Subject: Glove that opens the hand again after a grip

Hello,

We fit hand aids for people who can still close their fingers but can't straighten them. They have a sound thumb and a usable wrist, and they want to work, garden and climb indoors again. Please design a tendon-driven glove with a forearm cuff for the right hand that opens the four fingers after each grip. It never has to carry body weight.

We expect about 20 a year, each made to a measured arm. The reference hand is 190 mm long and 78 mm wide. The wrist is 48 x 39 mm. The forearm measures 48 x 40 mm at 85 mm behind the wrist joint and 69 x 63 mm at 210 mm behind it. Girth should adjust by 30 mm.

Each finger needs an opening pull of 10 N, adjustable down to 6 N for weaker hands. A full fist with the wrist straight should cost no more than 65 N for all four fingers together. The load path must take 100 N, shared by the fingers. The fingers must close fully, and the wrist must bend 60° up and down and 20° to each side.

People wear it most of the day, so nothing may pull on the hand while it rests open with the wrist straight. It must weigh under 300 g and be no longer than 460 mm, which leaves the elbow free. It has to work all day away from a socket, in sweat, chalk and dust. The wearer puts it on, adjusts it and releases it with the other hand. The glove must come off for washing.

This is a middle-priced aid. We have a general orthopaedic workshop with machining, sheet work, thermoforming, laminating and sewing, plus outside suppliers for printing, moulding, castings, springs, textiles and bearings.

Regards,
The fitting team

# The design

### What the hand asks for

The wearer supplies the grip, so the glove only has to open the hand. Four fingers at 10 N need 40 N together. A full fist turns the three joints of a finger through 90, 90 and 70°, which draws about 50 mm of cord over each finger. Because the cords fan out over the hand, I allow 53 mm at the point where they meet. The pull may rise from 40 N to no more than 65 N over that stroke, and must vanish when the hand rests open.

### A spring, and where it fits

A motor could pull the cords. Opening a fist in one second takes about 58 N x 0.053 m = 3 W before losses, plus a battery to charge. The wearer's own grip can store that energy in a spring, so the glove is passive.

The spring is 5 mm shock cord, which gives 34 N at 30% stretch and 58 N at 75%. Its braid ends the stretch at 105%. Laid straight along the 137 mm cuff, it would have to fit its stretched length and the stroke in that space. That leaves about 60 mm of free cord, which a fist would stretch by nearly 130%. So the cord is folded: back from the line, across to the thumb side, and forward to a cleat. It is about 244 mm long when set and 173 mm when free. That is 41% and 40 N on leaving rest, and (244 + 53)/173, or 72% and 58 N, in a fist.

The three corners turn the cord through about 280°. Over fixed horns at a friction of 0.2, the pull would fall by a factor of e^(0.2 x 4.9) = 2.7. Three bought ball-bearing sheaves avoid that.

### Taking the pull off an open hand

Left alone, the 40 N would drag on glove and skin all day. The main line therefore ends in a printed slider, the line stop, which also holds the shock cord's knot. As the fingers come straight, the stop meets a buffer on the cuff and the pull stays within the cuff. A toothed vee in the stop sets the line's length without steps. The line's tail leaves through a closed eye, so a snag on it can't lift the loaded line out.

### Sharing the load between fingers

Four cords knotted to one yoke would let a single closing finger meet the whole 40 N. Instead, one cord serves index and middle finger and another serves ring and little finger. Each slides round a groove under the yoke, so a finger that closes alone meets half. The price is that its straight partner feels the same pull. An inelastic check tape on the palm side of each finger goes taut before a joint bends backward.

The yoke is a triangle 44 x 49.5 x 5.5 mm in 6061-T6 aluminium, milled from underneath and turned over for facing. The main line's eye lies round a 3.5 mm post. At 100 N with a 1.25 mm lever the post sees 125/4.2 = 30 MPa. That is low for this alloy, but over half the strength of printed nylon, which also creeps. A felt sole covers the grooves and keeps metal off the wrist.

### From the yoke to the fingertips

The cords pass through four tubes on an arched PA12 hand plate, 90 mm across the hand and 36.5 mm long. Pressed-in PTFE liners have belled mouths, because the little finger's cord enters about 45° off its tube in a fist. The plate's rear edge then still clears the yoke by about 8 mm.

Each finger has two guides, which hold the cord 3.6 mm above the glove. At 10 N and with the finger straight, this gives about 0.16 N m at the knuckle (16 mm arm), 0.13 N m at the middle joint (13 mm) and 0.11 N m at the end joint (11 mm). The arms shrink as the joints bend and the cord settles on the glove, which is why a fist takes only about 50 mm of cord. Both ends of each cord are knotted in tip pieces, where they can be retied. A set screw keeps the knot seated. The index tip piece also hooks round the fingertip and backs up its bond.

### Holding a cuff on a cone

The hand is 78 mm wide and the cuff's wrist end far narrower, so a closed sleeve can't pass. The shell is open underneath and springs on from the side. Two straps are laid across the opening on to hook tape, with nothing to thread. Their tails let the girth out by 35 mm.

The pull draws the cuff toward the narrow end of the arm, so only friction holds it. The silicone-faced liner has about 176 cm². At a friction of 0.8 on a 4.9° cone, 58 N asks for 58/(0.0176 x 0.71) = 4.6 kPa. An elbow strap would hold better but would load the joint we must leave free.

### Making twenty a year

No piece repays a mould at this volume, and the shells change with each arm. The cuff, stop, plate, guides and tip pieces are sintered in PA12 and tumbled. Seats for pins and liners are then reamed in jigs. The cuff stands on its elbow end in the printer, so each layer draws the oval. Neoprene, felt and strapping are cut flat. Glove, lines, webbing, sheaves, dowels, rivets and M2 inserts are bought.

The first sheave's pin carries about 2 x 100 x sin 55° = 164 N at full load. Two 2.5 mm nylon cheeks bear it at 164/(2 x 2.5 x 4) = 8 MPa.

### Assembly and service

Sheaves and pins go into the cuff first, then hook tapes, straps, wrist band and liner. The glove is built up on a hand form: bands and check tapes inside, plate, guides and tip pieces outside. Shock cord, line and yoke follow, and each finger cord is knotted with its two fingers straight.

There is no wiring. With the hand open the main line is slack and lifts out of its vee, and glove and cuff part for washing. The other hand sets the pull at the cuff's cleat, or lifts the cord out to release it.

### Check against the brief

- **Opening pull, 10 N a finger:** just missed at the fingertip. The yoke gives 40/4 = 10 N, which leaves nothing for friction in liners and guides. Tightening the shock cord makes up for it, but makes a fist harder still. How much is lost is to be tested. The cure is shared with the fist, below. With the wrist raised 60° the cords also give back 0.6 x 60 = 36 mm, so the stop ends the pull while the fingers are still bent. Opening fully there needs a take-up in the line, which isn't in the model yet.
- **Down to 6 N:** met, 20 N at the yoke or 5 N a finger.
- **Fist under 65 N, wrist straight:** probably missed. It takes 58 N at the yoke, and friction in liners and guides adds to this at the fingers. The joints alone bend each cord by 250° on its way to a fingertip, so a friction of 0.1 would already make it 58 x e^(0.1 x 4.36) = 90 N. With the wrist also bent right down I estimate 72 N at the yoke, before that friction, at about 90% stretch. At a friction of 0.1 the yoke may draw only 58 x 65/90 = 42 N in a fist, yet it needs over 40 N on the open hand. Before release the cords must run more easily over guides and glove, and the spring's pull must stay nearly level over the stroke, which costs room and mass on the cuff. The model has neither change yet: it still shows the folded shock cord and the guides described above.
- **100 N load path:** to be tested by proof loading. The yoke's post (30 MPa against a yield of about 240) and the pins' nylon seats (8 MPa against about 45) have margin. The cuff's grip is the weak spot, since 100 N would ask for 8 kPa under the straps.
- **No pull at rest:** met with the wrist straight or raised. With the wrist bent down, the line leaves its stop and the check tapes hold the fingers.
- **Finger and wrist movement:** the stroke covers a full fist, and the shock cord can stretch far enough for the wrist to bend 60° down with it. Free movement, sideways too, and comfort with the yoke riding on the bent wrist are to be tested.
- **Girth, 30 mm:** met, 35 mm.
- **Mass under 300 g:** 250 g estimated, to be weighed.
- **Length under 460 mm:** met, 413 mm.
- **No socket; washable glove:** met.
- **Sweat, chalk and dust:** the guides are open-ended and the trough open on top, so they brush clean. Wear is to be tested. Sweat will rust the blackened steel inserts and screws in the tip pieces, and in time the zinced rivets, so all these must become stainless steel or brass.
- **One-handed use:** to be tried with wearers.
- **Twenty a year, made to measure:** met, with no moulds.
- **Middle price:** not costed; prints, milling, bought parts and labour have yet to be priced.

Two more points stay open. With no stay across the wrist, a fist's pull bends the wrist back with 58 N x 26 mm = 1.5 N m, which the finger flexors must balance; if wearers can't, the cuff needs a hinged wrist stay that leads the pull past both sides of the wrist, level with its axis. And if the cuff creeps on a slim or smooth arm, the wearer has to set a lower pull, and then gets less than the 10 N a finger. That would miss the brief, so a liner that slips in the proof test must get more area or grip.

design.py (build123d, millimetres) builds the pieces and their assembly, and ends with product, the parts list, where each made piece names the folder of its shop programs. Its other words: bodies: what moves as one, the first standing still; joins: how the copies of a body hold; joints: a tree, each at 0 in the pose drawn; holds_by: the pair that keeps a setting, or hand, or load; lifted: off the floor for this move; stops: copies that meet at the end of a range; springs: their two ends; cables: drawn only; order: each copy with the way it comes from, and how far; show: about six seconds of the product at work; stands: false if it is held, hung or bolted down; mounted: what a wall, door or bench holds; set: formed after fitting; slings: cloth or cord fast to two bodies; in_place: wound, tied or threaded where it sits; yearly: how many are made in a year; spec: the ratings, loads, sizes and flows of such a product; drives: what moves each axis; tools: tool points with their payload. Part 1 of 2:

FILE: design.py
import functools
import math
from collections import namedtuple

from build123d import *


# A passive tendon glove on a right arm. The wearer closes the hand; four cords draw the yoke and the main line forward and
# stretch a shock cord on the cuff, and this opens the hand again. As the fingers come straight the line's stop meets a buffer
# on the cuff, which then keeps the whole pull within itself: at rest nothing pulls on fingers, plate, wrist or skin.

AXIS_Z = 37.4  # the forearm's axis above the floor
ARM_ROLL = 10  # the back of the arm leans toward the little finger
STROKE = 53  # of the yoke in a fist, which takes 50 of each cord; the cords' fan takes the rest
WRIST_TAKE = 0.6  # the cords give back so much for each degree that the wrist rises, and hang slack once the stop is home
WORKING_LOAD = 100  # newtons in the main line, a quarter of it in each finger's cord
LEAD_IN = 0.3  # chamfer of bushes and bores

# The main line doesn't stretch: a UHMWPE core in a polyester cover, with an eye spliced in the bared core
CORD_D, LINE_D = 2, 4
LINE_CORE, LINE_THROAT = 2, 3

# The spring is 5 mm shock cord to BS 3F 70: 34 N at 30% stretch, 58 N at 75%, and its braid ends the stretch at 105%.
# Its 244 from knot to cleat are 173 when slack. It opens the hand with 40 N (41%); a fist draws 58 N (72%, with the sheaves' loss),
# and 72 N with the wrist bent right down (89%). The cleat sets it without steps, down to 20 N on the open hand.
SHOCK_D, SLACK_SHOCK_D = 4.2, 5  # as set, and slack
KNOT, KNOT_TAIL = (10.5, 11), 12  # across, long: an overhand knot, which carries no pull beyond its first turn and so keeps its size
FIST_PULL = 58

# Cuff; an oval is (x, half width, half height), and an angle runs round the arm from its back toward the thumb
CUFF_REAR, CUFF_FRONT = (-200.5, 40, 37.2), (-63, 28.2, 23.6)
BAND_REAR, BAND_FRONT = (CUFF_FRONT[0], 26.3, 21.8), (-32.5, 25.1, 20.7)
CUFF_WALL, RIM_R = (2.5, 1.8), 0.8  # elbow end, wrist end; the shell springs open at about 1 N/mm
# The liner's silicone face holds the cuff, and is loaded only during a grip: 58 N ask 4.6 kPa on its 176 cm2 at a friction of 0.8
LINER_T, LINER_REAR, LINER_ANGLES = 3, -199.5, (-164, 133)  # neoprene; nothing stands inside it
BAND_T, BAND_LAP = 2, 10  # the wrist band is soft too, and keeps the shell's rim off the skin
LAP_X = CUFF_FRONT[0] - BAND_LAP

# The line's stop rides on the cuff's back; its origin is the middle of the face that meets the buffer. The shock cord's knot lies in its
# window and the main line in its cleat, which sets the line's length without steps and parts glove and cuff
STOP_X, STOP_ANGLE, STOP_LIFT = -192, -5, 6
STOP_W, STOP_H, STOP_EDGE, STOP_HOLE = 16, 11, 1.2, 5.6
STOP_WALL, KNOT_ROOM, STOP_WEB, TAIL_GAP, STOP_CLEAT_L = 4.5, 12, 2, 5.5, 16
STOP_L = STOP_WALL + KNOT_ROOM + STOP_WEB + TAIL_GAP + STOP_CLEAT_L
TAIL_EYE, TAIL_WELL = 5, 8  # the main line's tail leaves a well through a closed eye, so that no pull on it lifts the line out of the cleat
LINE_TAIL = [(-174, 20), (-177, 48)]  # (x, angle): the main line's tail lies on the shell

# The shock cord's way: through the buffer, over three sheaves and an open trough to the thumb side, and straight forward in the lip to a cleat.
# It rubs nowhere, and the trough's cheeks keep its pull from bending the shell
BUFFER_L, BUFFER_GAP, CROWN = 5, 23, (-196, 58, 20.5)  # from the buffer's face to the first corner; x, angle and lift of the second
LANE_REAR, LANE_FRONT = (-192, 122, 11.5), (-86, 128, 4.6)  # x, angle, and lift over the shell's bore
SHEAVE_D, SHEAVE_ROOT, SHEAVE_W, SHEAVE_GROOVE, SHEAVE_HUB = 16, 12, 6, 2.6, (6, 6.7)
BLOCK_R, BLOCK_POST, BLOCK_FOOT, BLOCK_EDGE, SHEAVE_ROOM = 11, 4.5, 14, 1, (17, 7)
TROUGH_RISE, TROUGH_FLOOR, WEB_ANGLES = 3.5, 3, (113, 127)  # the cheeks' edges and the floor, from the cord's middle
GUSSET_AT, GUSSET_R = (-10, -8), 4.5  # beside the first sheave; it joins block, trough and rim
AXLE, AXLE_SEAT, AXLE_DEPTHS = (4, 12), 3.95, (14, 13, 16)  # dowels, pressed flush into reamed holes that run through
WAY_D, WAY_EASE, LIP_R, LANE_X = 6.6, 0.6, 4.9, (-177, -94)  # the buffer's eye and the lip's bore pass the slack cord with 1.6 to spare
PITCH_R = (SHEAVE_ROOT + SHOCK_D) / 2
CLEAT_X, CLEAT_L, CLEAT_W, CLEAT_Z = LANE_FRONT[0], 21, 10.5, (-1.5, 7)  # a toothed vee; the cord's pull draws it down between the teeth
CLEAT_GAP, CLEAT_GRIP_Z, TOOTH_PITCH, TOOTH_DEPTH, TOOTH_LEAN = (1.4, 5), 1.5, 3, 0.7, 35
TAIL = [(-53, 155), (-66, 177), (-95, 153), (-170, 147)]  # (x, angle): the shock cord's tail is tucked back under the straps

# Closure: the shell is open underneath between two round lips, and each strap is laid across and pressed on to its hook tape
STRAP_X, STRAP_W, STRAP_T = (-153, -108), 25, 1
EDGE_ANGLE = LANE_FRONT[1]  # of the opening on the thumb side
SEAT_ANGLE, SPAN_ANGLE, RAMP_ANGLE = 207, 173, 100  # the ways that the strap's three flats face
BEAD_R, SEAT_R, SEAT_L, SEAT_LIFT, LAND_R, LAND_MARGIN, LAND_DEPTH = 1.7, 2, 11, 0.6, 5.2, 1.5, 5
HOOK_TAPE_T, RAMP_L, FLAP_L = 1, 5, 20  # 32 of hook tape grip at any girth
FOLD_R, TAB_L = 1.6, 30  # 51 of free tail are the pull tab; they let the cuff out by 35 and still leave 16 to pinch
RIVET_D, RIVET_GRIP, RIVET_HOLE, RIVET_HEAD, RIVET_ROLL = 3, 2.2, 3.1, (5.5, 0.9), (4.5, 0.8)
RIVET_PITCH, RIVET_PUNCH = 13, 8.5  # the rolled ends lie sunk in the shell, under the liner

# Yoke; its origin is the middle of the base's lower edge
YOKE_AT, YOKE_T = (-0.5, -4.7, 23.3), 5.5
YOKE_L, YOKE_W, YOKE_R = 44, 49.5, 8
WINDOW_X, WINDOW_W, WINDOW_R = (-33, -7), 31, 4.5
YOKE_PITCH, YOKE_HOLE_Z, YOKE_EDGE = 8, YOKE_T / 2, 0.3
CORD_HOLE, LINE_HOLE, HOLE_EASE = 2.3, 3.5, 0.3
LOOP_X, LOOP_W, LOOP_DEPTH, LOOP_LIP = -0.9, 2.5, 4, 1.2  # underneath, a half-round groove joins each outer hole to its neighbour
POST_X, POST_D, LINE_HOLE_L = -38.3, 3.5, 2.3  # the line's eye comes in through the apex and lies round a post, in a ring groove like the loops'
SKID_T = 1.5  # a felt sole covers the grooves, and keeps the metal off the skin when the wrist is bent down
YOKE_HOLES = [(1.5 - k) * YOKE_PITCH for k in range(4)]

# Hand plate; its origin is the crown of its arch
PLATE_AT, PLATE_ROLL, PLATE_R = (79, -11, 23.5), 15.5, 80
PLATE_L, PLATE_W, PLATE_T, PLATE_EDGE = 90, 36.5, 3, 1.5
TUBE_D, TUBE_MOUTH, TUBE_LIFT, TUBE_X = 8.4, 5.8, 2.6, (-13, 10.5)
TUBE_REAR_Y, TUBE_FRONT_Y = (26.5, 8.5, -8.5, -26), (28.5, 7.5, -12, -31.5)
BUSH_D, BUSH_SEAT, BUSH_L, BUSH_BORE = 4.9, 4.8, 7, 2.4  # pressed in flush with the tube's rear end
BUSH_BELL = ((3.3, 60), (4.3, 120))  # (across, angle): two cones ease its mouth for the fanned cords
SHOULDER_T, SHOULDER_HOLE = 1.5, 2.8  # the bush is pressed home against it; the cords run through plain, with no knot or bead
PAD_L, PAD_W, PAD_T, PAD_RECESS = 66, 26, 2, 1
PAD_R = PLATE_R - PLATE_T + PAD_RECESS - PAD_T

# Finger guides; their origin lies on the glove
GUIDE_W, GUIDE_T, GUIDE_CROWN, GUIDE_SEAT = 10.5, 2.4, 22, 9.4
LONG_GUIDE, SHORT_GUIDE = (21, 11), (11, 5.5)  # base, tunnel
TUNNEL, TUNNEL_BORE = (7, 4.8, 6), (3.8, 2.8, 5)  # wide at the foot, wide at the top, high
GUIDE_CORD_Z = GUIDE_T + 1.2

# Tip pieces; their origin is the end of the finger's axis
TIP_X, TIP_W, TIP_TOP, TIP_BLEND = (-15, 2.5), (12, 7.5), (14.4, 13.6), 0.4
TIP_CROWN, LITTLE_CROWN = (0.6, 0.6), (2, 1.1)  # the little finger's is domed
SADDLE_W, SADDLE_Z, SADDLE_TOP, SADDLE_SWEEP = (16.6, 13.6), (3.3, 3.8), (11.8, 10.8), 40
TIP_CORD_Z, TIP_HOLE_X, TIP_HOLE_D = 10.1, -5.5, 3
TIP_WINDOW, TIP_WINDOW_Z = (5.2, 3.6, 5.5), 10.7  # wide, high, deep
TIP_INSERT_L, TIP_INSERT_Z, TIP_SCREW_L, TIP_BORE = 2.5, 13.8, 2.5, 2.4
HOOK_W, HOOK_T, HOOK_END, HOOK_ROOT = 5, 1.8, -8, -5.5  # on the index finger alone; thick enough to bear a knock

# Glove; a palm row is (x, y, z, half width, half height, fullness, roll, hollow of the palm)
KNIT, STRETCH = 0.7, 0.1  # the knit's thickness and its grip on the skin
PALM = [
    (-3, 0, 0, 24.6, 20.2, 2, 10, 0),
    (7, -0.8, -0.2, 24.2, 20, 2, 10, 0),
    (17, -2, -0.4, 23.5, 19.4, 2, 11, 0),
    (27, -4, -0.4, 24.3, 19, 2, 12, 2.5),
    (37, -6.4, 0, 26.8, 18.6, 2.1, 13, 7.5),
    (47, -8.2, 1.2, 29.8, 17.8, 2.2, 14, 8.5),
    (57, -9.4, 2.8, 33.2, 16.6, 2.3, 15, 7),
    (67, -9.8, 4, 36.6, 15.6, 2.4, 16, 4),
    (78, -9.4, 4.6, 39, 15, 2.5, 16, 0),
]
THUMB = [(36, 5, 1, 8), (43, 18.5, -1.5, 9.5), (54, 31, -6.5, 9.6), (70, 41.5, -15.5, 10.2), (90, 47, -21.5, 10), (113, 49, -21.5, 8.5)]  # (x, y, z, radius)
ROOT = [(0.15, 1.9, 4, 1), (0.48, 0.3, 3.5, 3), (0.76, 0.05, 2, 5), (1, 0, 0, 1)]  # (share of the way to the first guide, rise of the knuckle, reach and sharpness of the web)
PALM_REACH, CREASE = 40, 16
TIP_R, DOME_R = 8.1, 7.5
TAPE_W, TAPE_T, THIMBLE_T, THIMBLE_X = 8, 0.5, 0.5, -12  # elastic finger bands and rubber thimbles inside the glove
PALM_STRAP = (58, 19, 0.8)  # rear edge, wide, thick: it doesn't stretch, lies in the thumb's web, and is stitched through the knit to the plate's pad
CHECK_T, CHECK_AT = 0.4, {"index": 0.135, "middle": 0.03, "ring": -0.045, "little": -0.165}  # check tapes; share of the palm's girth from its middle
WRIST_PAD = (30, 34, 2)  # long, wide, thick: spacer mesh inside the glove, where cords and line ride over the bent wrist

# Fingers: knuckle; fan, droop and roll; then, along the finger, first guide, middle joint, second guide, end joint, end; radii under the guides
Finger = namedtuple("Finger", "knuckle fan droop roll first pip second dip end radii")
FINGERS = {
    "index": Finger((94, 18.2, 10), 6, 2.5, 2, 22, 40.5, 54, 67.5, 85.5, (9.8, 9)),
    "middle": Finger((94, -2, 10), -1, 4, 8, 21.5, 42.5, 53.5, 76, 97.5, (9.8, 9)),
    "ring": Finger((92.5, -22.4, 5.5), -3.5, 5.5, 12, 25, 42, 55.5, 70, 88.5, (9.8, 9)),
    "little": Finger((88, -37.3, -7.3), -6.5, 8, 16, 24.5, 32.5, 40.5, 47.5, 64, (9, 8.5)),
}
HINGE_LEAN = {"index": (4, 3), "middle": (0, 5), "ring": (0, 8), "little": (0, 8)}  # fan and roll of each finger's axes
FINGER_RANGE = {"knuckle": 90, "middle joint": 90, "end joint": 70}
WRIST_AT, WRIST_FLEXION, WRIST_DEVIATION = (12, 0, 0), 60, 20

# The wearer's arm, as a jointed form: it widens steadily from the wrist, on the cuff's axis, and fills the liner
WRIST_OVAL, ARM_AT_BAND = (WRIST_AT[0], 23.9, 19.5), (BAND_FRONT[0], 23.9, 19.5)
WRIST_BALL, WRIST_CONE, FINGER_BALL, BONE_R, JOINT_GAP = 17, 59.5, 5.5, 7, 0.2

HAND = Pos(0, 0, AXIS_Z)
ARM = HAND * Rot(ARM_ROLL, 0, 0)
PLATE = Pos(PLATE_AT) * Rot(PLATE_ROLL, 0, 0)
YOKE = HAND * Pos(YOKE_AT)
UP, DOWN = (Align.CENTER, Align.CENTER, Align.MIN), (Align.CENTER, Align.CENTER, Align.MAX)
ALONG_X = Rot(0, 90, 0)


# ---------------------------------------------------------------- places


def between(a, b, share):
    return tuple(u + (v - u) * share for u, v in zip(a, b))


def spot(place, x=0, y=0, z=0):
    return (place * Pos(x, y, z)).position


def way(place, x=0, y=0, z=0):
    return (spot(place, x, y, z) - place.position).normalized()


def oval_at(rear, front, x):
    return between(rear, front, (x - rear[0]) / (front[0] - rear[0]))


def drawn_in(oval, inset):
    return oval[0], oval[1] - inset, oval[2] - inset


def cuff_oval(x):
    return oval_at(CUFF_REAR, CUFF_FRONT, x)


def bore_oval(x):
    return oval_at(drawn_in(CUFF_REAR, CUFF_WALL[0]), drawn_in(cuff_oval(LAP_X), CUFF_WALL[1]), x)


def band_oval(x):
    return oval_at(BAND_REAR, BAND_FRONT, x)


def facing(angle):
    return Vector(0, math.sin(math.radians(angle)), math.cos(math.radians(angle)))


def on_oval(oval, angle, lift=0.0):
    """The point of an oval that faces the angle, lifted off it."""
    (x, a, b), out = oval, facing(angle)
    return Vector(x, 0, 0) + Vector(0, a * a * out.Y, b * b * out.Z) / math.hypot(a * out.Y, b * out.Z) + out * lift


def on_shell(x, angle, lift):
    return on_oval(cuff_oval(x), angle, lift)


def on_bore(x, angle, lift):
    return on_oval(bore_oval(x), angle, lift)


def lane(x):
    """A place on the shock cord's straight run in the thumb lip: X toward the hand, Y toward the opening, Z outward."""
    start = on_bore(*LANE_REAR)
    along = (on_bore(*LANE_FRONT) - start).normalized()
    return Plane(start + along * ((x - start.X) / along.X), along, along.cross(facing(EDGE_ANGLE + 90))).location


def buffer_place():
    """The middle of the buffer's face, where the line's stop rests: X runs along the main line to the yoke, Z away from the shell."""
    at = on_shell(STOP_X, STOP_ANGLE, STOP_LIFT)
    along = (spot(ARM.inverse() * YOKE, -YOKE_L, 0, YOKE_HOLE_Z) - at).normalized()
    return Plane(at, along, along.cross(facing(STOP_ANGLE + 90))).location


def corners():
    """The shock cord's way from its knot to the cleat, as straights that meet over the three sheaves."""
    return [spot(buffer_place(), STOP_WALL), spot(buffer_place(), -BUFFER_GAP), on_shell(*CROWN), on_bore(*LANE_REAR), on_bore(*LANE_FRONT)]


def sheave(k):
    """A sheave's place, with X toward its corner and Z along its axle (away from the shell at the first and the last, toward the hand at the second), and where the cord meets, crowns and leaves it."""
    before, corner, after = corners()[k:k + 3]
    coming, going = (corner - before).normalized(), (after - corner).normalized()
    out, half = (coming - going).normalized(), math.radians(coming.get_angle(going) / 2)
    centre, straight = corner - out * PITCH_R / math.cos(half), PITCH_R * math.tan(half)
    return Plane(centre, out, going.cross(coming)).location, (corner - coming * straight, centre + out * PITCH_R, corner + going * straight)


def bead(x):
    """The centre of the lip on the little finger's side, which lies under both the strap's seat and its span."""
    span, aside, ends = facing(SPAN_ANGLE), facing(SEAT_ANGLE + 90), []
    for oval in (CUFF_REAR, CUFF_FRONT):
        start = on_oval(oval, SEAT_ANGLE, SEAT_LIFT - SEAT_R)
        ends.append(start + aside * ((lane(oval[0]).position - start).dot(span) + LAND_R + HOOK_TAPE_T - SEAT_R) / aside.dot(span))
    return Vector(oval_at(*map(tuple, ends), x))


def leg(centre, radius, angle, length):
    """A straight that touches a circle where it faces the angle, and runs toward smaller angles."""
    touch = centre + facing(angle) * radius
    ends = touch, touch + facing(angle - 90) * length
    return ends if length > 0 else ends[::-1]


def strap_legs(x):
    """The flats of a strap's middle layer at x: on its seat, across the opening, up the hook tape, and the tail that is folded back."""
    on_seat, on_land, rib = SEAT_R + STRAP_T / 2, LAND_R + HOOK_TAPE_T + STRAP_T / 2, lane(x).position
    return [leg(bead(x), on_seat, SEAT_ANGLE, -SEAT_L), (bead(x) + facing(SPAN_ANGLE) * on_seat, rib + facing(SPAN_ANGLE) * on_land), leg(rib, on_land, RAMP_ANGLE, RAMP_L),
            *(leg(rib, on_land + 2 * FOLD_R, angle, length)[::-1] for angle, length in ((RAMP_ANGLE, RAMP_L), (SPAN_ANGLE, -TAB_L)))]


def rivet_places(x):
    """The middles of the heads' undersides on one strap."""
    rear, front = (sum(leg(bead(at), SEAT_R + STRAP_T, SEAT_ANGLE, -SEAT_L), Vector()) / 2 for at in (x - STRAP_W / 2, x + STRAP_W / 2))
    along = (front - rear).normalized()
    return [Plane((rear + front) / 2 + along * side * RIVET_PITCH / 2, along, along.cross(facing(SEAT_ANGLE + 90))).location for side in (-1, 1)]


def on_plate(x, y, lift):
    return Vector(x, y, math.sqrt((PLATE_R + lift) ** 2 - y**2) - PLATE_R)


def tube(k):
    """A plate tube's place, with Z along it from its rear mouth and Y away from the plate, and its length."""
    rear, front = on_plate(TUBE_X[0], TUBE_REAR_Y[k], TUBE_LIFT), on_plate(TUBE_X[1], TUBE_FRONT_Y[k], TUBE_LIFT)
    out = (rear + front) / 2 + Vector(0, 0, PLATE_R)
    return Plane(rear, Vector(0, out.Y, out.Z).cross(front - rear), front - rear).location, (front - rear).length


def finger_place(name):
    f = FINGERS[name]
    return Pos(f.knuckle) * Rot(0, 0, f.fan) * Rot(0, f.droop, 0) * Rot(f.roll, 0, 0)


def tip_place(name):
    return finger_place(name) * Pos(FINGERS[name].end, 0, 0)


def guide_place(name, k):
    f = FINGERS[name]
    taper = math.degrees(math.atan2(f.radii[0] - f.radii[1], f.second - f.first))
    return finger_place(name) * Pos((f.first, f.second)[k], 0, f.radii[k]) * Rot(0, taper, 0)


def tape_place(name, k):
    return finger_place(name) * Pos((FINGERS[name].first, FINGERS[name].second)[k], 0, 0)


def hinge(name, k):
    """A finger's joint: Y is its axis, X runs along the finger."""
    f, (fan, roll) = FINGERS[name], HINGE_LEAN[name]
    axis = way(Rot(0, 0, fan) * Rot(roll, 0, 0), y=1)
    up = way(finger_place(name), x=1).cross(axis)
    return Plane(spot(finger_place(name), (0, f.pip, f.dip)[k]), axis.cross(up), up).location


@functools.cache
def webs(name):
    """The planes that part a finger from its neighbours; they face the finger."""
    names, planes = list(FINGERS), []
    for other in names:
        if abs(names.index(other) - names.index(name)) == 1:
            mine, theirs = finger_place(name), finger_place(other)
            along, across = (way(mine, x=1) + way(theirs, x=1)).normalized(), mine.position - theirs.position
            planes.append(Plane((mine.position + theirs.position) / 2, along, across - along * across.dot(along)))
    return planes


# ---------------------------------------------------------------- bodies that pieces share


def oval_loft(ovals, inset=0.0):
    with BuildPart() as cone:
        for x, a, b in ovals:
            with BuildSketch(Plane.YZ.offset(x)):
                Ellipse(a - inset, b - inset)
        loft(ruled=True)
    return cone.part


def across(point):
    """A point of a section across the arm, as a sketch on Plane.YZ takes it."""
    return point.Y, point.Z


def ribbon(legs, thick):
    """The section of a strip that runs along the straights, and in arcs from each to the next."""
    legs = [(Vector(across(a)), Vector(across(b))) for a, b in legs]
    sides = [[(a + shift, b + shift) for a, b in legs for shift in [(b - a).normalized().cross(Vector(0, 0, side * thick / 2))]] for side in (-1, 1)]
    with BuildSketch() as strip:
        with BuildLine():
            for side in sides:
                for (a, b), following in zip(side, [*side[1:], None]):
                    Line(a, b)
                    if following:
                        TangentArc(b, following[0], tangent=b - a)
            Line(sides[0][0][0], sides[1][0][0])
            Line(sides[0][-1][1], sides[1][-1][1])
        make_face()
    return strip.sketch


def slab(x0, x1, y0, y1, z0, z1):
    return Solid.make_box(x1 - x0, y1 - y0, z1 - z0, Plane((x0, y0, z0)))


def arc_strip(radius, thick, start, end):
    """A curved strip's outline about the origin; angles run from +Y toward +X."""
    at = lambda r, a: (r * math.sin(math.radians(a)), r * math.cos(math.radians(a)))
    with BuildSketch() as strip:
        with BuildLine():
            for r in (radius, radius + thick):
                ThreePointArc(at(r, start), at(r, (start + end) / 2), at(r, end))
            for a in (start, end):
                Line(at(radius, a), at(radius + thick, a))
        make_face()
    return strip.sketch


def rounded_triangle(apex, base, width, radius):
    with BuildSketch() as outline:
        Polygon((apex + radius, 0), (base - radius, radius - width / 2), (base - radius, width / 2 - radius), align=None)
        offset(amount=radius)
    return outline.sketch


# ---------------------------------------------------------------- cuff


def opening(edges):
    """The room under the arm between two edges, which are given as (point, angle) pairs at two places along the arm."""
    with BuildPart() as room:
        for (first, a), (second, b) in edges:
            with BuildSketch(Plane.YZ.offset(first.X)):
                reach = 2 * LAND_DEPTH
                Polygon(*(across(p) for p in (first - facing(a) * reach, first + facing(a) * 3 * reach, second + facing(b) * 3 * reach, second - facing(b) * reach)), align=None)
        loft(ruled=True)
    return room.part


def lip(start, end, radius):
    """A round edge of the opening, which leads the arm in."""
    with BuildPart() as rod:
        with Locations(Plane(start, (end - start).cross(Vector(0, 0, 1)).cross(end - start), end - start)):
            Cylinder(radius, (end - start).length, align=UP)
        fillet(rod.edges().filter_by(GeomType.CIRCLE), 0.7 * radius)
    return rod.part


def land(start, end, radius, angle, length):
    """A flat that faces the angle and runs round a lip, between two places on that lip's axis."""
    with BuildPart() as block:
        with BuildSketch(Plane.YZ.offset(start.X)):
            with BuildLine():
                near, far, back = start + facing(angle) * radius, facing(angle - 90) * length, facing(angle) * -radius
                ThreePointArc(across(near), across(start - far.normalized() * radius), across(start + back))
                Polyline(*map(across, (start + back, start + back + far - facing(angle) * LAND_DEPTH, near + far, near)))
            make_face()
        extrude(amount=(end - start).length, dir=end - start)
    return block.part


def cleat_room(length):
    """A cleat's vee with its teeth, which lean so that a pull toward -X draws the cord down."""
    (low, high), lean = CLEAT_Z, math.tan(math.radians(TOOTH_LEAN))
    vee = lambda x, wider: Wire.make_polygon([(x + (z - low) * lean, side * (gap / 2 + wider), z) for side, gap, z in (
        (-1, CLEAT_GAP[0], low), (1, CLEAT_GAP[0], low), (1, CLEAT_GAP[1], high + LEAD_IN), (-1, CLEAT_GAP[1], high + LEAD_IN))])
    teeth = range(-math.ceil((high - low) * lean / TOOTH_PITCH) - 1, math.ceil(length / TOOTH_PITCH) + 1)
    rows = [vee((k + share) * TOOTH_PITCH, wider) for k in teeth for share, wider in ((0, 0), (0.2, 0), (0.4, TOOTH_DEPTH))]
    return Solid.make_loft(rows, ruled=True) & slab(-1, length + 2, -CLEAT_W, CLEAT_W, 2 * low, 2 * high)


def lane_web():
    """It carries the lip where this rises off the shell toward the last sheave."""
    with BuildPart() as web:
        for x in (LANE_X[0] + LEAD_IN, STRAP_X[1]):
            aside = facing(EDGE_ANGLE + 90) * (LIP_R - 1)
            with BuildSketch(Plane.YZ.offset(x)):
                Polygon(*map(across, (lane(x).position - aside, on_bore(x, WEB_ANGLES[0], -1), on_bore(x, WEB_ANGLES[1], -1), lane(x).position + aside)), align=None)
        loft(ruled=True)
    return web.part


def trough():
    """Two cheeks beside the shock cord from the first sheave to the last, with the second between them; it is open on top."""
    place, wrap = sheave(1)
    flat = lambda point: Vector(*tuple(Plane(place).to_local_coords(point))[:2])
    first, last, axis, wrap = flat(sheave(0)[1][-1]), flat(sheave(2)[1][0]), flat(Vector(CROWN[0], 0, 0)), [flat(point) for point in wrap]
    with BuildPart() as fin:
        with BuildSketch():
            with BuildLine():
                ThreePointArc(*wrap)
                Polyline(wrap[-1], last, axis, first, wrap[0])
            make_face()
            offset(amount=TROUGH_RISE)
        extrude(amount=AXLE[1] / 2, both=True)
        fillet(fin.edges().filter_by(Plane.XY), BLOCK_EDGE)
        with BuildSketch():
            for start, end in ((first, wrap[0]), (wrap[-1], last)):
                rise = Vector(0, 0, 1).cross(end - start).normalized() * (TROUGH_RISE + 1 - TROUGH_FLOOR) / 2
                SlotCenterPoint((start + end) / 2 + rise, end + rise, TROUGH_RISE + 1 + TROUGH_FLOOR)
        extrude(amount=SHEAVE_ROOM[1] / 2, both=True, mode=Mode.SUBTRACT)
    return place * fin.part


def sheave_block():
    """The first and the last sheave lie flat between two discs, which a post joins on the inside of the corner."""
    with BuildPart() as block:
        with BuildSketch(Plane.XY.offset(AXLE[1] / 2)):
            Circle(BLOCK_R)
        extrude(amount=-AXLE[1] / 2 - BLOCK_FOOT)
        fillet(block.edges().group_by(Axis.Z)[-1], BLOCK_EDGE)
        with Locations((-BLOCK_POST, 0, 0)):
            Box(2 * BLOCK_R, 2 * BLOCK_R + 1, SHEAVE_ROOM[1], align=(Align.MIN, Align.CENTER, Align.CENTER), mode=Mode.SUBTRACT)
    return block.part


def sheave_room():
    """A sheave's pocket, with the way by which it comes in from the outside of its corner."""
    with BuildPart() as room:
        with BuildSketch():
            SlotCenterPoint((BLOCK_R / 2, 0), (0, 0), SHEAVE_ROOM[0])
        extrude(amount=SHEAVE_ROOM[1] / 2, both=True)
    return room.part


def make_cuff():
    rear, front = CUFF_REAR[0], CUFF_FRONT[0]
    with BuildPart() as cuff:
        add(oval_loft([CUFF_REAR, CUFF_FRONT]))
        fillet(cuff.edges().filter_by(GeomType.ELLIPSE), RIM_R)
        add(opening([((on_bore(x, EDGE_ANGLE, LANE_FRONT[2]), EDGE_ANGLE), (bead(x), SEAT_ANGLE)) for x in (rear - 1, front + 1)]), mode=Mode.SUBTRACT)

        add(lip(bead(rear + RIM_R + 0.5), bead(front - RIM_R - 0.5), BEAD_R))
        add(lip(*(on_bore(x, EDGE_ANGLE, SEAT_R) for x in (rear + RIM_R + 0.5, STRAP_X[0])), BEAD_R))
        with Locations(lane(LANE_X[0]) * ALONG_X):
            Cylinder(LIP_R, (lane(CLEAT_X + STOP_EDGE).position - lane(LANE_X[0]).position).length, align=UP)
        add(lane_web())
        for x in STRAP_X:  # the seat of a strap's riveted end, and the land of its hook tape
            ends = (x - STRAP_W / 2 - LAND_MARGIN, x + STRAP_W / 2 + LAND_MARGIN)
            add(land(*map(bead, ends), SEAT_R, SEAT_ANGLE, -SEAT_L - 0.5))
            add(land(*(lane(at).position for at in ends), LAND_R, RAMP_ANGLE, RAMP_L + 0.5))
        with BuildPart(mode=Mode.PRIVATE) as cleat:
            add(slab(0, CLEAT_L, -CLEAT_W / 2, CLEAT_W / 2, -LANE_FRONT[2] - 2, CLEAT_Z[1]))
            fillet(cleat.edges(), STOP_EDGE)
        add(lane(CLEAT_X) * cleat.part)
        with BuildPart(mode=Mode.PRIVATE) as buffer:
            add(slab(-BUFFER_L, 0, -STOP_W / 2, STOP_W / 2, -BLOCK_FOOT, STOP_H / 2 + BLOCK_EDGE))
            fillet(buffer.edges(), BLOCK_EDGE)
        add(buffer_place() * buffer.part)
        add(trough())
        for k in (0, 2):
            add(sheave(k)[0] * sheave_block())
        with Locations(sheave(0)[0] * Pos(*GUSSET_AT, -SHEAVE_ROOM[1] / 2 - LEAD_IN)):
            Cylinder(GUSSET_R, BLOCK_FOOT / 2, align=DOWN)

        add(oval_loft([bore_oval(rear - 2 * BLOCK_R), bore_oval(LAP_X)]), mode=Mode.SUBTRACT)
        add(oval_loft([band_oval(LAP_X - 1), BAND_FRONT]), mode=Mode.SUBTRACT)
        for k in range(3):
            place = sheave(k)[0]
            add(place * sheave_room(), mode=Mode.SUBTRACT)
            with Locations(place * Pos(0, 0, AXLE[1] / 2)):
                Cylinder(AXLE_SEAT / 2, AXLE_DEPTHS[k], align=DOWN, mode=Mode.SUBTRACT)
                Cone(AXLE_SEAT / 2, AXLE_SEAT / 2 + LEAD_IN, LEAD_IN, align=DOWN, mode=Mode.SUBTRACT)
        for mouth, length in ((buffer_place() * Rot(0, -90, 0), BUFFER_L), (lane(LANE_X[0]) * ALONG_X, CLEAT_X - LANE_X[0] - 1)):
            with Locations(mouth):
                Cone(WAY_D / 2 + WAY_EASE, WAY_D / 2, WAY_EASE, align=UP, mode=Mode.SUBTRACT)
                with Locations((0, 0, -BUFFER_L)):
                    Cylinder(WAY_D / 2, length + BUFFER_L + 1, align=UP, mode=Mode.SUBTRACT)
        add(lane(LANE_X[1]) * slab(0, CLEAT_X - LANE_X[1], -CLEAT_W, CLEAT_W, -1, CLEAT_W), mode=Mode.SUBTRACT)  # the cord lifts out here
        add(lane(CLEAT_X) * cleat_room(CLEAT_L), mode=Mode.SUBTRACT)
        with Locations(*[place for x in STRAP_X for place in rivet_places(x)]):
            Cylinder(RIVET_HOLE / 2, 2 * RIVET_GRIP, align=DOWN, mode=Mode.SUBTRACT)
            with Locations((0, 0, -RIVET_GRIP)):
                Cylinder(RIVET_PUNCH / 2, RIVET_GRIP, align=DOWN, mode=Mode.SUBTRACT)
    return cuff.part


LINER_OVALS, BAND_OVALS = (bore_oval(LINER_REAR), bore_oval(LAP_X)), (band_oval(LAP_X), BAND_FRONT)


def make_lining(ovals, thick):
    """A soft sheet that lies round the arm inside the ovals, open underneath like the shell."""
    with BuildPart() as lining:
        add(oval_loft(ovals))
        add(oval_loft(ovals, thick), mode=Mode.SUBTRACT)
        past = [oval_at(*ovals, x) for x in (ovals[0][0] - 1, ovals[1][0] + 1)]
        add(opening([[(on_oval(oval, angle), angle) for angle in LINER_ANGLES] for oval in past]), mode=Mode.SUBTRACT)
    return lining.part


def make_cuff_liner():
    return make_lining(LINER_OVALS, LINER_T)


def make_wrist_band():
    return make_lining(BAND_OVALS, BAND_T)


def make_strap(x):
    """Its loop face is toward the arm."""
    with BuildPart() as strap:
        for edge in (x - STRAP_W / 2, x + STRAP_W / 2):
            with BuildSketch(Plane.YZ.offset(edge)):
                add(ribbon(strap_legs(edge), STRAP_T))
        loft(ruled=True)
        with Locations(*[place * Pos(0, 0, -STRAP_T / 2) for place in rivet_places(x)]):
            Cylinder(RIVET_HOLE / 2, 2 * STRAP_T, mode=Mode.SUBTRACT)
    return strap.part


def make_rear_strap():
    return make_strap(STRAP_X[0])


def make_front_strap():
    return make_strap(STRAP_X[1])


def make_hook_tape():
    """It lies on its land, round the lip and on under the strap. Its origin is the lip's centre at its rear edge."""
    along, radius = way(lane(CLEAT_X), x=1), LAND_R + HOOK_TAPE_T / 2
    with BuildPart() as tape:
        with BuildSketch(Plane.YZ):
            add(ribbon([leg(Vector(), radius, SPAN_ANGLE, -FLAP_L), leg(Vector(), radius, RAMP_ANGLE, RAMP_L)], HOOK_TAPE_T))
        extrude(amount=STRAP_W / along.X, dir=along)
    return tape.part


def make_line_stop():
    front = STOP_WALL + KNOT_ROOM + STOP_WEB
    with BuildPart() as stop:
        with BuildSketch() as outline:
            Polygon((0, -STOP_W / 2), (front, -STOP_W / 2), (STOP_L, -CLEAT_W / 2), (STOP_L, CLEAT_W / 2), (front, STOP_W / 2), (0, STOP_W / 2), align=None)
            fillet(outline.vertices(), 2 * STOP_EDGE)
        extrude(amount=STOP_H / 2, both=True)
        fillet(stop.edges().filter_by(Plane.XY), STOP_EDGE)
        with BuildSketch():
            with Locations((STOP_WALL + KNOT_ROOM / 2, 0)):
                RectangleRounded(KNOT_ROOM, KNOT_ROOM, 2 * STOP_EDGE)
        extrude(amount=STOP_H, both=True, mode=Mode.SUBTRACT)
        with BuildSketch(Plane.XY.offset(CLEAT_Z[0] - CLEAT_GRIP_Z)):  # the well, as deep as the vee
            with Locations((front + TAIL_GAP / 2, 0)):
                RectangleRounded(TAIL_GAP, TAIL_WELL, STOP_EDGE)
        extrude(amount=STOP_H, mode=Mode.SUBTRACT)
        with Locations(Pos(front + TAIL_GAP / 2, 0, 0) * Rot(-90, 0, 0)):  # the main line's tail leaves toward the thumb
            Cylinder(TAIL_EYE / 2, STOP_W / 2, align=UP, mode=Mode.SUBTRACT)
        add(Pos(STOP_L, 0, -CLEAT_GRIP_Z) * Rot(0, 0, 180) * cleat_room(STOP_CLEAT_L), mode=Mode.SUBTRACT)
        with Locations(ALONG_X):
            Cylinder(STOP_HOLE / 2, STOP_WALL, align=UP, mode=Mode.SUBTRACT)
            Cone(STOP_HOLE / 2 + LEAD_IN, STOP_HOLE / 2, LEAD_IN, align=UP, mode=Mode.SUBTRACT)
    return stop.part


def make_main_line():
    """From its eye round the yoke's post to the far end of the stop's cleat; its origin is the yoke's. Its tail is drawn as a cable."""
    apex, end = Vector(-YOKE_L, 0, YOKE_HOLE_Z), spot(YOKE.inverse() * ARM * buffer_place(), STOP_L - STOP_CLEAT_L)
    with BuildPart() as line:
        with Locations((POST_X, 0, YOKE_HOLE_Z)):
            Torus((POST_D + LINE_CORE) / 2, LINE_CORE / 2)
        with Locations(Pos(apex.X - 1, 0, apex.Z) * ALONG_X):
            Cylinder(LINE_THROAT / 2, POST_X - (POST_D + LINE_CORE) / 2 - apex.X + 1, align=UP)
        with Locations(Plane(apex, z_dir=end - apex).offset(LEAD_IN)):
            Cylinder(LINE_D / 2, (end - apex).length - LEAD_IN, align=UP)
    return line.part


def make_shock_cord():
    """Its run from the knot to the first sheave, which grows by the stroke; the rest of it is drawn as a cable."""
    with BuildPart() as cord:
        Cylinder(SHOCK_D / 2, (sheave(0)[1][0] - corners()[0]).length, align=UP)
    return cord.part


def make_shock_cord_knot():
    """Its origin is the middle of the face that bears in the stop."""
    with BuildPart() as knot:
        with Locations(ALONG_X):
            Cylinder(KNOT[0] / 2, KNOT[1], align=UP)
        fillet(knot.edges().filter_by(GeomType.CIRCLE), SLACK_SHOCK_D / 2 - LEAD_IN)
        with Locations((KNOT[1] / 2, 0, 0)):
            Cylinder(SLACK_SHOCK_D / 2, KNOT_TAIL, align=UP)
    return knot.part


# ---------------------------------------------------------------- yoke, plate, guides and tips


def loop_groove(k):
    """The middle line of the groove that joins holes k and k + 1: its start, its crown and its end."""
    radius, centre, x = YOKE_PITCH / 2, (YOKE_HOLES[k] + YOKE_HOLES[k + 1]) / 2, -LOOP_LIP - LOOP_W / 2
    half = math.sqrt(radius**2 - (x - LOOP_X) ** 2)
    return (x, centre + half), (LOOP_X - radius, centre), (x, centre - half)


def yoke_outline(inset=0.0):
    with BuildSketch() as outline:
        add(rounded_triangle(inset - YOKE_L, -inset, YOKE_W - 2 * inset, YOKE_R - inset))
        add(rounded_triangle(WINDOW_X[0] - inset, WINDOW_X[1] + inset, WINDOW_W + 2 * inset, WINDOW_R + inset), mode=Mode.SUBTRACT)
    return outline.sketch


def make_yoke():
    with BuildPart() as yoke:
        extrude(yoke_outline(), amount=YOKE_T)
        chamfer(yoke.edges().filter_by(Plane.XY), YOKE_EDGE)
        with BuildSketch():  # one cord serves two fingers, and slides round here to share their load
            for k in (0, 2):
                SlotArc(Edge.make_three_point_arc(*loop_groove(k)), LOOP_W)
            with Locations((POST_X, 0)):
                Circle(POST_D / 2 + LOOP_W)
                Circle(POST_D / 2, mode=Mode.SUBTRACT)
        extrude(amount=LOOP_DEPTH, mode=Mode.SUBTRACT)
        with Locations(*[Pos(0, y, YOKE_HOLE_Z) * ALONG_X for y in YOKE_HOLES]):
            Cylinder(CORD_HOLE / 2, LOOP_LIP + LOOP_W / 2, align=DOWN, mode=Mode.SUBTRACT)
            Cone(CORD_HOLE / 2, CORD_HOLE / 2 + HOLE_EASE, HOLE_EASE, align=DOWN, mode=Mode.SUBTRACT)
        with Locations(Pos(-YOKE_L, 0, YOKE_HOLE_Z) * ALONG_X):
            Cylinder(LINE_HOLE / 2, LINE_HOLE_L, align=UP, mode=Mode.SUBTRACT)
            Cone(LINE_HOLE / 2 + HOLE_EASE, LINE_HOLE / 2, HOLE_EASE, align=UP, mode=Mode.SUBTRACT)
    return yoke.part


def make_yoke_skid():
    with BuildPart() as skid:
        extrude(yoke_outline(YOKE_EDGE), amount=-SKID_T)
    return skid.part


def pad_shape(play=0.0):
    half = math.degrees((PAD_L / 2 + play) / (PAD_R + PAD_T / 2))
    with BuildPart() as pad:
        with BuildSketch(Plane.YZ):
            with Locations((0, -PLATE_R)):
                add(arc_strip(PAD_R, PAD_T, -half, half))
        extrude(amount=PAD_W / 2 + play, both=True)
    return pad.part


def make_plate_pad():
    return pad_shape()


def arch(wide, foot):
    """A half round on straight walls that reach foot below its centre."""
    with BuildSketch() as outline:
        with BuildLine():
            ThreePointArc((wide / 2, 0), (0, wide / 2), (-wide / 2, 0))
            Polyline((-wide / 2, 0), (-wide / 2, -foot), (wide / 2, -foot), (wide / 2, 0))
        make_face()
    return outline.sketch


def make_hand_plate():
    with BuildPart() as plate:
        with BuildSketch(Plane.YZ):
            with Locations((0, -PLATE_R)):
                add(arc_strip(PLATE_R - PLATE_T, PLATE_T, -45, 45))
        extrude(amount=PLATE_W, both=True)
        with BuildSketch():
            SlotOverall(PLATE_L, PLATE_W, rotation=90)
        extrude(amount=PLATE_R / 2, both=True, mode=Mode.INTERSECT)
        back = max(plate.faces().filter_by(GeomType.CYLINDER), key=lambda face: face.area)
        fillet(back.edges(), PLATE_EDGE)
        add(pad_shape(0.5), mode=Mode.SUBTRACT)
        for k in range(len(FINGERS)):
            place, length = tube(k)
            extrude(place * arch(TUBE_D, TUBE_LIFT + PLATE_T / 3), amount=length, dir=way(place, z=1))
            room = BUSH_L + SHOULDER_T
            extrude(place * Pos(0, 0, room) * arch(TUBE_MOUTH, TUBE_LIFT - 0.1), amount=length - room, dir=way(place, z=1), mode=Mode.SUBTRACT)
            with Locations(place):
                Cylinder(BUSH_SEAT / 2, BUSH_L, align=UP, mode=Mode.SUBTRACT)
                Cylinder(SHOULDER_HOLE / 2, length, align=UP, mode=Mode.SUBTRACT)
                Cone(BUSH_SEAT / 2 + LEAD_IN / 2, BUSH_SEAT / 2, LEAD_IN, align=UP, mode=Mode.SUBTRACT)
    return plate.part


def bell_depth(across, angle):
    """How deep the point of a cone lies that is so wide at the bush's face."""
    return across / 2 / math.tan(math.radians(angle / 2))


def make_tube_liner():
    with BuildPart() as bush:
        Cylinder(BUSH_D / 2, BUSH_L, align=UP)
        chamfer(bush.edges().filter_by(GeomType.CIRCLE).sort_by(Axis.Z)[-1], LEAD_IN)
        with Locations((0, 0, BUSH_L)):
            CounterSinkHole(BUSH_BORE / 2, BUSH_BORE / 2 + LEAD_IN, counter_sink_angle=BUSH_BELL[1][1])
        for wide, angle in BUSH_BELL:
            Cone(wide / 2, 0, bell_depth(wide, angle), align=UP, mode=Mode.SUBTRACT)
    return bush.part


def tunnel_section(size, foot, corner):
    wide, narrow, high = size
    with BuildSketch() as section:
        Polygon((-wide / 2, foot), (wide / 2, foot), (narrow / 2, high), (-narrow / 2, high), align=None)
        fillet(section.vertices().group_by(Axis.Y)[-1], corner)
    return section.sketch


def make_guide(base, tunnel):
    with BuildPart() as guide:
        with BuildSketch(Plane.YZ):
            Rectangle(GUIDE_W, GUIDE_W)
            with Locations((0, GUIDE_T - GUIDE_CROWN)):
                Circle(GUIDE_CROWN, mode=Mode.INTERSECT)
            with Locations((0, -GUIDE_SEAT)):
                Circle(GUIDE_SEAT, mode=Mode.SUBTRACT)
        extrude(amount=base / 2, both=True)
        extrude(Plane.YZ * tunnel_section(TUNNEL, GUIDE_T - 0.5, 1), amount=tunnel / 2, both=True)
        extrude(Plane.YZ * tunnel_section(TUNNEL_BORE, GUIDE_T + 0.1, 0.9), amount=tunnel / 2, both=True, mode=Mode.SUBTRACT)
    return guide.part


def make_long_guide():
    return make_guide(*LONG_GUIDE)


def make_short_guide():
    return make_guide(*SHORT_GUIDE)


def fingertip_outline(grow, start):
    """Half of a fingertip's outline, from x = start round its end to the axis."""
    r = TIP_R + (DOME_R - TIP_R) * (start - TIP_X[0]) / (-DOME_R - TIP_X[0])
    with BuildSketch() as half:
        with BuildLine():
            Polyline((grow, 0), (start, 0), (start, r + grow), (-DOME_R, DOME_R + grow))
            RadiusArc((-DOME_R, DOME_R + grow), (grow, 0), DOME_R + grow)
        make_face()
    return half.sketch


def make_tip(crowns, hook=False):
    with BuildPart() as tip:
        for x, wide, low, top in zip(TIP_X, SADDLE_W, SADDLE_Z, SADDLE_TOP):  # the saddle over the nail
            with BuildSketch(Plane.YZ.offset(x)):
                with BuildLine():
                    ThreePointArc((-wide / 2, low), (0, top), (wide / 2, low))
                    Line((-wide / 2, low), (wide / 2, low))
                make_face()
        loft()
        for x, wide, top, crown in zip(TIP_X, TIP_W, TIP_TOP, crowns):  # the block that holds the cord
            with BuildSketch(Plane.YZ.offset(x)) as block:
                with BuildLine():
                    ThreePointArc((-wide / 2, top - crown), (0, top), (wide / 2, top - crown))
                    Polyline((wide / 2, top - crown), (wide / 2, DOME_R), (-wide / 2, DOME_R), (-wide / 2, top - crown))
                make_face()
                fillet(block.vertices().group_by(Axis.Y)[-1], TIP_BLEND)
        loft()
        split(bisect_by=Plane(Pos(TIP_X[1], 0, TIP_CORD_Z - 0.5) * Rot(0, 90 + SADDLE_SWEEP, 0)), keep=Keep.BOTTOM)
        with Locations(Pos(TIP_X[0], 0, 0) * ALONG_X):
            slope = (TIP_R - DOME_R) / (-DOME_R - TIP_X[0])
            Cone(TIP_R, TIP_R - slope * (TIP_X[1] - TIP_X[0]), TIP_X[1] - TIP_X[0], align=UP, mode=Mode.SUBTRACT)
        if hook:  # it reaches round the end of the finger
            with BuildSketch(Plane.XZ):
                add(fingertip_outline(HOOK_T, HOOK_END))
                mirror(about=Plane.XZ)
                with Locations((HOOK_T - DOME_R / 2, 0)):
                    Rectangle(DOME_R / 2, TIP_CORD_Z - 1, align=Align.MIN)
                inside = fingertip_outline(0, HOOK_END)
                add([inside, inside.mirror(Plane.XZ)], mode=Mode.SUBTRACT)
                with Locations((HOOK_END, 0)):
                    Rectangle(HOOK_ROOT - HOOK_END, TIP_CORD_Z, align=Align.MIN, mode=Mode.SUBTRACT)
            extrude(amount=HOOK_W / 2, both=True)
        with Locations(Pos(0, 0, TIP_CORD_Z) * ALONG_X):
            Cylinder(TIP_BORE / 2, 2 * (TIP_X[1] - TIP_X[0]), mode=Mode.SUBTRACT)
        with BuildSketch(Plane.YZ.offset(TIP_X[1])):  # the cord's end knot lies in this window and carries its load
            with Locations((0, TIP_WINDOW_Z)):
                RectangleRounded(TIP_WINDOW[0], TIP_WINDOW[1], 0.9)
        extrude(amount=-TIP_WINDOW[2], mode=Mode.SUBTRACT)
        with Locations((TIP_HOLE_X, 0, TIP_CORD_Z)):
            Cylinder(TIP_HOLE_D / 2, TIP_TOP[0], align=UP, mode=Mode.SUBTRACT)  # for an M2 heat-set insert; its screw keeps the knot seated
    return tip.part


def make_tip_piece():
    return make_tip(TIP_CROWN)


def make_index_tip_piece():
    return make_tip(TIP_CROWN, hook=True)


def make_little_tip_piece():
    return make_tip(LITTLE_CROWN)


def make_finger_band(radius):
    """An elastic tape inside the glove, cut to the finger's own girth, that keeps its guide from rolling."""
    with BuildPart() as band:
        with BuildSketch(Plane.YZ):
            Circle(radius - KNIT)
            Circle(radius - KNIT - TAPE_T, mode=Mode.SUBTRACT)
        extrude(amount=TAPE_W / 2, both=True)
    return band.part


def make_large_band():
    return make_finger_band(FINGERS["index"].radii[0])


def make_medium_band():
    return make_finger_band(FINGERS["index"].radii[1])


def make_small_band():
    return make_finger_band(FINGERS["little"].radii[1])


# ---------------------------------------------------------------- glove: one bought glove, drawn in the lengths that bend


def round_angles(count=48):
    """Cosine and sine of points round a section, from its lowest."""
    return [(math.cos(t), math.sin(t)) for t in (math.tau * (k / count - 0.25) for k in range(count))]


def under_pad(point):
    """The plate's pad presses flat what would rise above it."""
    centre = spot(PLATE, z=-PLATE_R)
    out = Vector(0, point.Y - centre.Y, point.Z - centre.Z)
    return point - out.normalized() * max(out.length - PAD_R, 0)


def section(points, inset=0.0):
    """The closed curve through the points, drawn in by inset."""
    ring = list(zip(points[-1:] + points[:-1], points, points[1:] + points[:1]))
    normal = sum(((a - points[0]).cross(b - points[0]) for a, b, _ in ring), Vector()).normalized()
    inside = [p + normal.cross(after - before).normalized() * inset for before, p, after in ring]
    return Wire([Edge.make_spline(inside, periodic=True, parameters=list(range(len(points) + 1)))])


def palm_points(x):
    a, b = next((a, b) for a, b in zip(PALM, PALM[1:]) if x <= b[0])
    _, y, z, wide, high, fullness, roll, hollow = between(a, b, (x - a[0]) / (b[0] - a[0]))
    full = lambda v: math.copysign(abs(v) ** (2 / fullness), v)
    points = [spot(Pos(x, y, z) * Rot(roll, 0, 0), 0, wide * full(c), high * full(s) + hollow * min(s, 0) ** 4) for c, s in round_angles(24)]
    return [under_pad(p) for p in points] if x > PLATE_AT[0] - PLATE_W else points


def thumb_body(inset):
    spine = Edge.make_spline([Vector(row[:3]) for row in THUMB])
    rings = []
    for k in range(2 * len(THUMB) - 1):
        at = spine.param_at_point(THUMB[k // 2][:3]) / 2 + spine.param_at_point(THUMB[(k + 1) // 2][:3]) / 2
        radius = (THUMB[k // 2][3] + THUMB[(k + 1) // 2][3]) / 2 - inset
        rings.append((spine @ at, spine % at, radius))
    end, along, radius = rings[-1]
    rings += [(end + along * radius * math.sin(math.radians(a)), along, radius * math.cos(math.radians(a))) for a in (25, 45, 62, 75, 84)]
    return Solid.make_loft([Wire.make_circle(r, Plane(at, Vector(0, 0, -1) + along * along.Z, along)) for at, along, r in rings])


def palm_body(inset, strap=0.0):
    return Solid.make_loft([section(palm_points(row[0]), inset + strap * (row[0] > PALM_STRAP[0] - 2)) for row in PALM])


def hand_body(inset, strap=0.0):
    with BuildPart() as hand:
        add(palm_body(inset, strap))
        add(thumb_body(inset))
    return hand.part


def make_glove_hand():
    with BuildPart() as glove:
        add(hand_body(0))
        add(hand_body(KNIT), mode=Mode.SUBTRACT)
    return glove.part


def palm_share(centre, roll):
    """The part of the palm's last section from which a finger grows, seen from that finger's axis."""
    _, y, z, a, b, fullness, palm_roll, _ = PALM[-1]
    c, s = math.cos(math.radians(palm_roll)), math.sin(math.radians(palm_roll))
    inside = lambda p: abs(((p.Y - y) * c + (p.Z - z) * s) / a) ** fullness + abs(((p.Z - z) * c - (p.Y - y) * s) / b) ** fullness < 1
    points = []
    for ray in (spot(Rot(roll, 0, 0), 0, *angle) for angle in round_angles()):
        reach, step = 0, PALM_REACH / 2
        while step > 0.005:
            reach, step = reach + step * inside(centre + ray * (reach + step)), step / 2
        points.append(centre + ray * reach)
    return points


def between_webs(name, centre, points, inset):
    """Neighbouring fingers press each other's sides flat, and leave a soft crease."""
    pressed = []
    for p in points:
        out = (under_pad(p) if centre.X < PLATE_AT[0] + PLATE_W * 0.7 else p) - centre
        out -= out.normalized() * inset
        crowding = [max(-out.dot(web.z_dir), 0) / ((centre - web.origin).dot(web.z_dir) - inset) for web in webs(name)]
        pressed.append(centre + out / (1 + sum(c**CREASE for c in crowding)) ** (1 / CREASE))
    return pressed

def root_body(name, inset):
    """From the palm's last section over the knuckle to the first guide."""
    f, place, past = FINGERS[name], finger_place(name), inset / 7  # the room inside runs past both ends
    centre = spot(place, (PALM[-1][0] - past - f.knuckle[0]) / way(place, x=1).X)
    rows = [(centre, palm_share(centre, f.roll))]
    for share, rise, web, sharp in ROOT:
        at, r = place * Pos(share * (f.first + past), 0, 0), f.radii[0] + (1 - share) / 2
        rays = [spot(at, 0, r * c, (f.radii[0] + rise) * s) - at.position for c, s in round_angles()]
        reach = lambda ray: sum(web * max(-ray.normalized().dot(plane.z_dir), 0) ** sharp for plane in webs(name))
        rows.append((at.position, [at.position + ray + ray.normalized() * reach(ray) for ray in rays]))
    blend = lambda a, b, t: (a[0] + (b[0] - a[0]) * t, [p + (q - p) * t for p, q in zip(a[1], b[1])])
    rows = [rows[0], *(blend(a, b, t) for a, b in zip(rows, rows[1:]) for t in (0.25, 0.75)), rows[-1]]
    return Solid.make_loft([section(between_webs(name, *row, inset)) for row in rows], ruled=True)


def make_glove_root(name):
    with BuildPart() as root:
        add(root_body(name, 0))
        add(root_body(name, KNIT), mode=Mode.SUBTRACT)
    return root.part


def make_glove_middle(name):
    f = FINGERS[name]
    with BuildPart() as stall:
        with BuildSketch():
            with BuildLine():
                for r in (0, KNIT):
                    ThreePointArc((f.first, f.radii[0] - r), (f.pip, sum(f.radii) / 2 + 0.1 - r), (f.second, f.radii[1] - r))
                for s, r in zip((f.first, f.second), f.radii):
                    Line((s, r), (s, r - KNIT))
            make_face()
        revolve(axis=Axis.X)
    return stall.part


def make_glove_end(name):
    f = FINGERS[name]
    with BuildPart() as stall:
        for inset, mode in ((0, Mode.ADD), (KNIT, Mode.SUBTRACT)):
            with BuildSketch():
                with BuildLine():
                    dome = (f.end - DOME_R, DOME_R - inset)
                    Spline((f.second, f.radii[1] - inset), (f.end + TIP_X[0], TIP_R - inset), dome)
                    RadiusArc(dome, (f.end - inset, 0), DOME_R - inset)
                    Polyline((f.end - inset, 0), (f.second, 0), (f.second, f.radii[1] - inset))
                make_face()
            revolve(axis=Axis.X, mode=mode)
    return stall.part


def make_thimble():
    with BuildPart() as thimble:
        with BuildSketch():
            add(fingertip_outline(-KNIT, THIMBLE_X))
            add(fingertip_outline(-KNIT - THIMBLE_T, THIMBLE_X), mode=Mode.SUBTRACT)
        revolve(axis=Axis.X)
    return thimble.part


def make_palm_strap():
    """Its ends lap, and close with hook and loop through a slit beside the thumb; it is drawn closed."""
    start, wide, thick = PALM_STRAP
    with BuildPart() as strap:
        for inset, mode in ((KNIT, Mode.ADD), (KNIT + thick, Mode.SUBTRACT)):
            add(Solid.make_loft([section(palm_points(x), inset) for x in (start, start + wide / 2, start + wide)]), mode=mode)
    return strap.part


def outermost(body, at, out):
    """Where a ray leaves a body for the last time."""
    return max((point for point, _ in body.find_intersection_points(Axis(at, out))), key=out.dot), out


def make_check_tape(name, k):
    """It doesn't stretch, and lies inside the glove on the palm side. With the finger straight it is sewn to the palm strap and both bands,
    led round the fingertip and bonded under the tip piece: it folds as the finger closes, and is taut before any joint bends backward,
    however the wrist stands. It is drawn in three lengths, from the strap to the thimble."""
    f, sections = FINGERS[name], []
    under = lambda r: [finger_place(name) * Rot(math.degrees(side * TAPE_W / 2 / r), 0, 0) for side in (-1, 0, 1)]
    ring = lambda x, r: [(spot(place, x, 0, -r), way(place, z=-1)) for place in under(r)]
    band = lambda n, *shifts: [ring((f.first, f.second)[n] + shift, f.radii[n] - KNIT - TAPE_T) for shift in shifts]
    if k == 0:
        girth, root = section(palm_points(PALM_STRAP[0] + PALM_STRAP[1]), KNIT).edge(), root_body(name, KNIT)
        shares = [(CHECK_AT[name] + side * TAPE_W / 2 / girth.length) % 1 for side in (-1, 0, 1)]
        rows = [[(girth @ t, (girth % t).cross(Vector(1, 0, 0))) for t in shares]]
        rows += [[outermost(root, spot(place, share * f.first), way(place, z=-1)) for place in under(f.radii[0])] for share, *_ in ROOT[:2]]
    else:
        rows = band(k - 1, 0, TAPE_W / 2)
    rows += band(k, -TAPE_W / 2, 0) if k < 2 else [ring(f.end + x, r - KNIT - THIMBLE_T) for x, r in ((THIMBLE_X, (TIP_R + DOME_R) / 2), (-DOME_R, DOME_R))]
    for row in rows:
        outer, inner = ([at - out * sink for at, out in row] for sink in (0, CHECK_T))
        sections.append(Wire([Edge.make_spline(inner), Edge.make_line(inner[-1], outer[-1]), Edge.make_spline(outer[::-1]), Edge.make_line(outer[0], inner[0])]))
    with BuildPart() as tape:
        add(Solid.make_loft(sections, ruled=True))
    return tape.part


def make_wrist_pad():
    length, wide, thick = WRIST_PAD
    with BuildPart() as pad:
        add(palm_body(KNIT))
        add(palm_body(KNIT + thick), mode=Mode.SUBTRACT)
        with Locations(Pos(PALM[0][0] + KNIT, YOKE_AT[1], 0)):
            Box(length, wide, wide, align=(Align.MIN, Align.CENTER, Align.MIN), mode=Mode.INTERSECT)
    return pad.part


# ---------------------------------------------------------------- the wearer's arm


def wrist_cone(toward):
    """The room that one side of the wrist may fill: a cone with a socket for the carpus."""
    ball, reach = WRIST_BALL + JOINT_GAP / 2, -CUFF_REAR[0] * 1.2
    at = lambda r, angle: (WRIST_AT[0] + toward * r * math.cos(math.radians(angle)), r * math.sin(math.radians(angle)))
    with BuildPart() as room:
        with BuildSketch(Plane.XZ):
            with BuildLine():
                ThreePointArc(at(ball, 0), at(ball, WRIST_CONE / 2), at(ball, WRIST_CONE))
                rim = at(PLATE_L, WRIST_CONE)
                Polyline(at(ball, WRIST_CONE), rim, (at(reach, 0)[0], rim[1]), at(reach, 0), at(ball, 0))
            make_face()
        revolve(axis=Axis.X)
    return room.part


def make_forearm():
    with BuildPart() as arm:
        add(oval_loft([*(drawn_in(bore_oval(x), LINER_T) for x in (CUFF_REAR[0], LAP_X)), ARM_AT_BAND, WRIST_OVAL]))
        add(wrist_cone(-1), mode=Mode.INTERSECT)
    return arm.part


def make_carpus():
    with BuildPart() as ball:
        Sphere(WRIST_BALL)
    return ball.part


def crease(place, toward):
    """What a segment leaves free at a joint, so that the finger can close."""
    reach = 3 * TIP_R
    with BuildPart() as room:
        with BuildSketch(Plane(place * Plane.XZ.location)):
            back = -toward * JOINT_GAP
            Polygon((back, reach), (back, 0), (back - toward * reach, -reach), (toward * reach, -reach), (toward * reach, reach), align=None)
        extrude(amount=reach, both=True)
    return room.part


def make_palm():
    with BuildPart() as palm:
        add(hand_body(KNIT - STRETCH, PALM_STRAP[2]))
        add(wrist_cone(1), mode=Mode.INTERSECT)
        for name in FINGERS:
            with BuildPart(mode=Mode.PRIVATE) as bone:
                with Locations(finger_place(name) * ALONG_X):
                    Cylinder(BONE_R, FINGERS[name].knuckle[0] - PALM[-1][0] + 3, align=DOWN)
                add(crease(hinge(name, 0), 1), mode=Mode.SUBTRACT)
                with Locations(hinge(name, 0)):
                    Sphere(FINGER_BALL)
            add(bone.part)
    return palm.part


def make_phalanx(name, k):
    f, skin = FINGERS[name], KNIT - STRETCH
    first, second = (r - skin - TAPE_T for r in f.radii)
    if k == 0:
        outline = [(-2, BONE_R), (f.first - 3 * TAPE_W / 2, BONE_R), (f.first - TAPE_W / 2, first), (f.pip + 2, first)]
    elif k == 1:
        outline = [(f.pip - 2, first), (f.second - TAPE_W / 2, second), (f.second + TAPE_W / 2, second), (f.dip + 2, TIP_R + 0.1 - skin)]
    else:
        rim, r = f.end + THIMBLE_X - 0.2, TIP_R - 0.3 - skin
        outline = [(f.dip - 2, TIP_R + 0.1 - skin), (rim, r), (rim, r - THIMBLE_T), (f.end - DOME_R, DOME_R - skin - THIMBLE_T)]
    with BuildPart() as phalanx:
        with BuildSketch(Plane(finger_place(name))):
            with BuildLine():
                end = (f.end - skin - THIMBLE_T if k == 2 else outline[-1][0], 0)
                Polyline(end, (outline[0][0], 0), *outline)
                RadiusArc(outline[-1], end, outline[-1][1]) if k == 2 else Line(outline[-1], end)
            make_face()
        revolve(axis=Axis(f.knuckle, way(finger_place(name), x=1)))
        add(crease(hinge(name, k), -1), mode=Mode.SUBTRACT)
        if k < 2:
            add(crease(hinge(name, k + 1), 1), mode=Mode.SUBTRACT)
            with Locations(hinge(name, k + 1)):
                Sphere(FINGER_BALL)
        with Locations(hinge(name, k)):
            Sphere(FINGER_BALL + JOINT_GAP / 2, mode=Mode.SUBTRACT)
    return phalanx.part
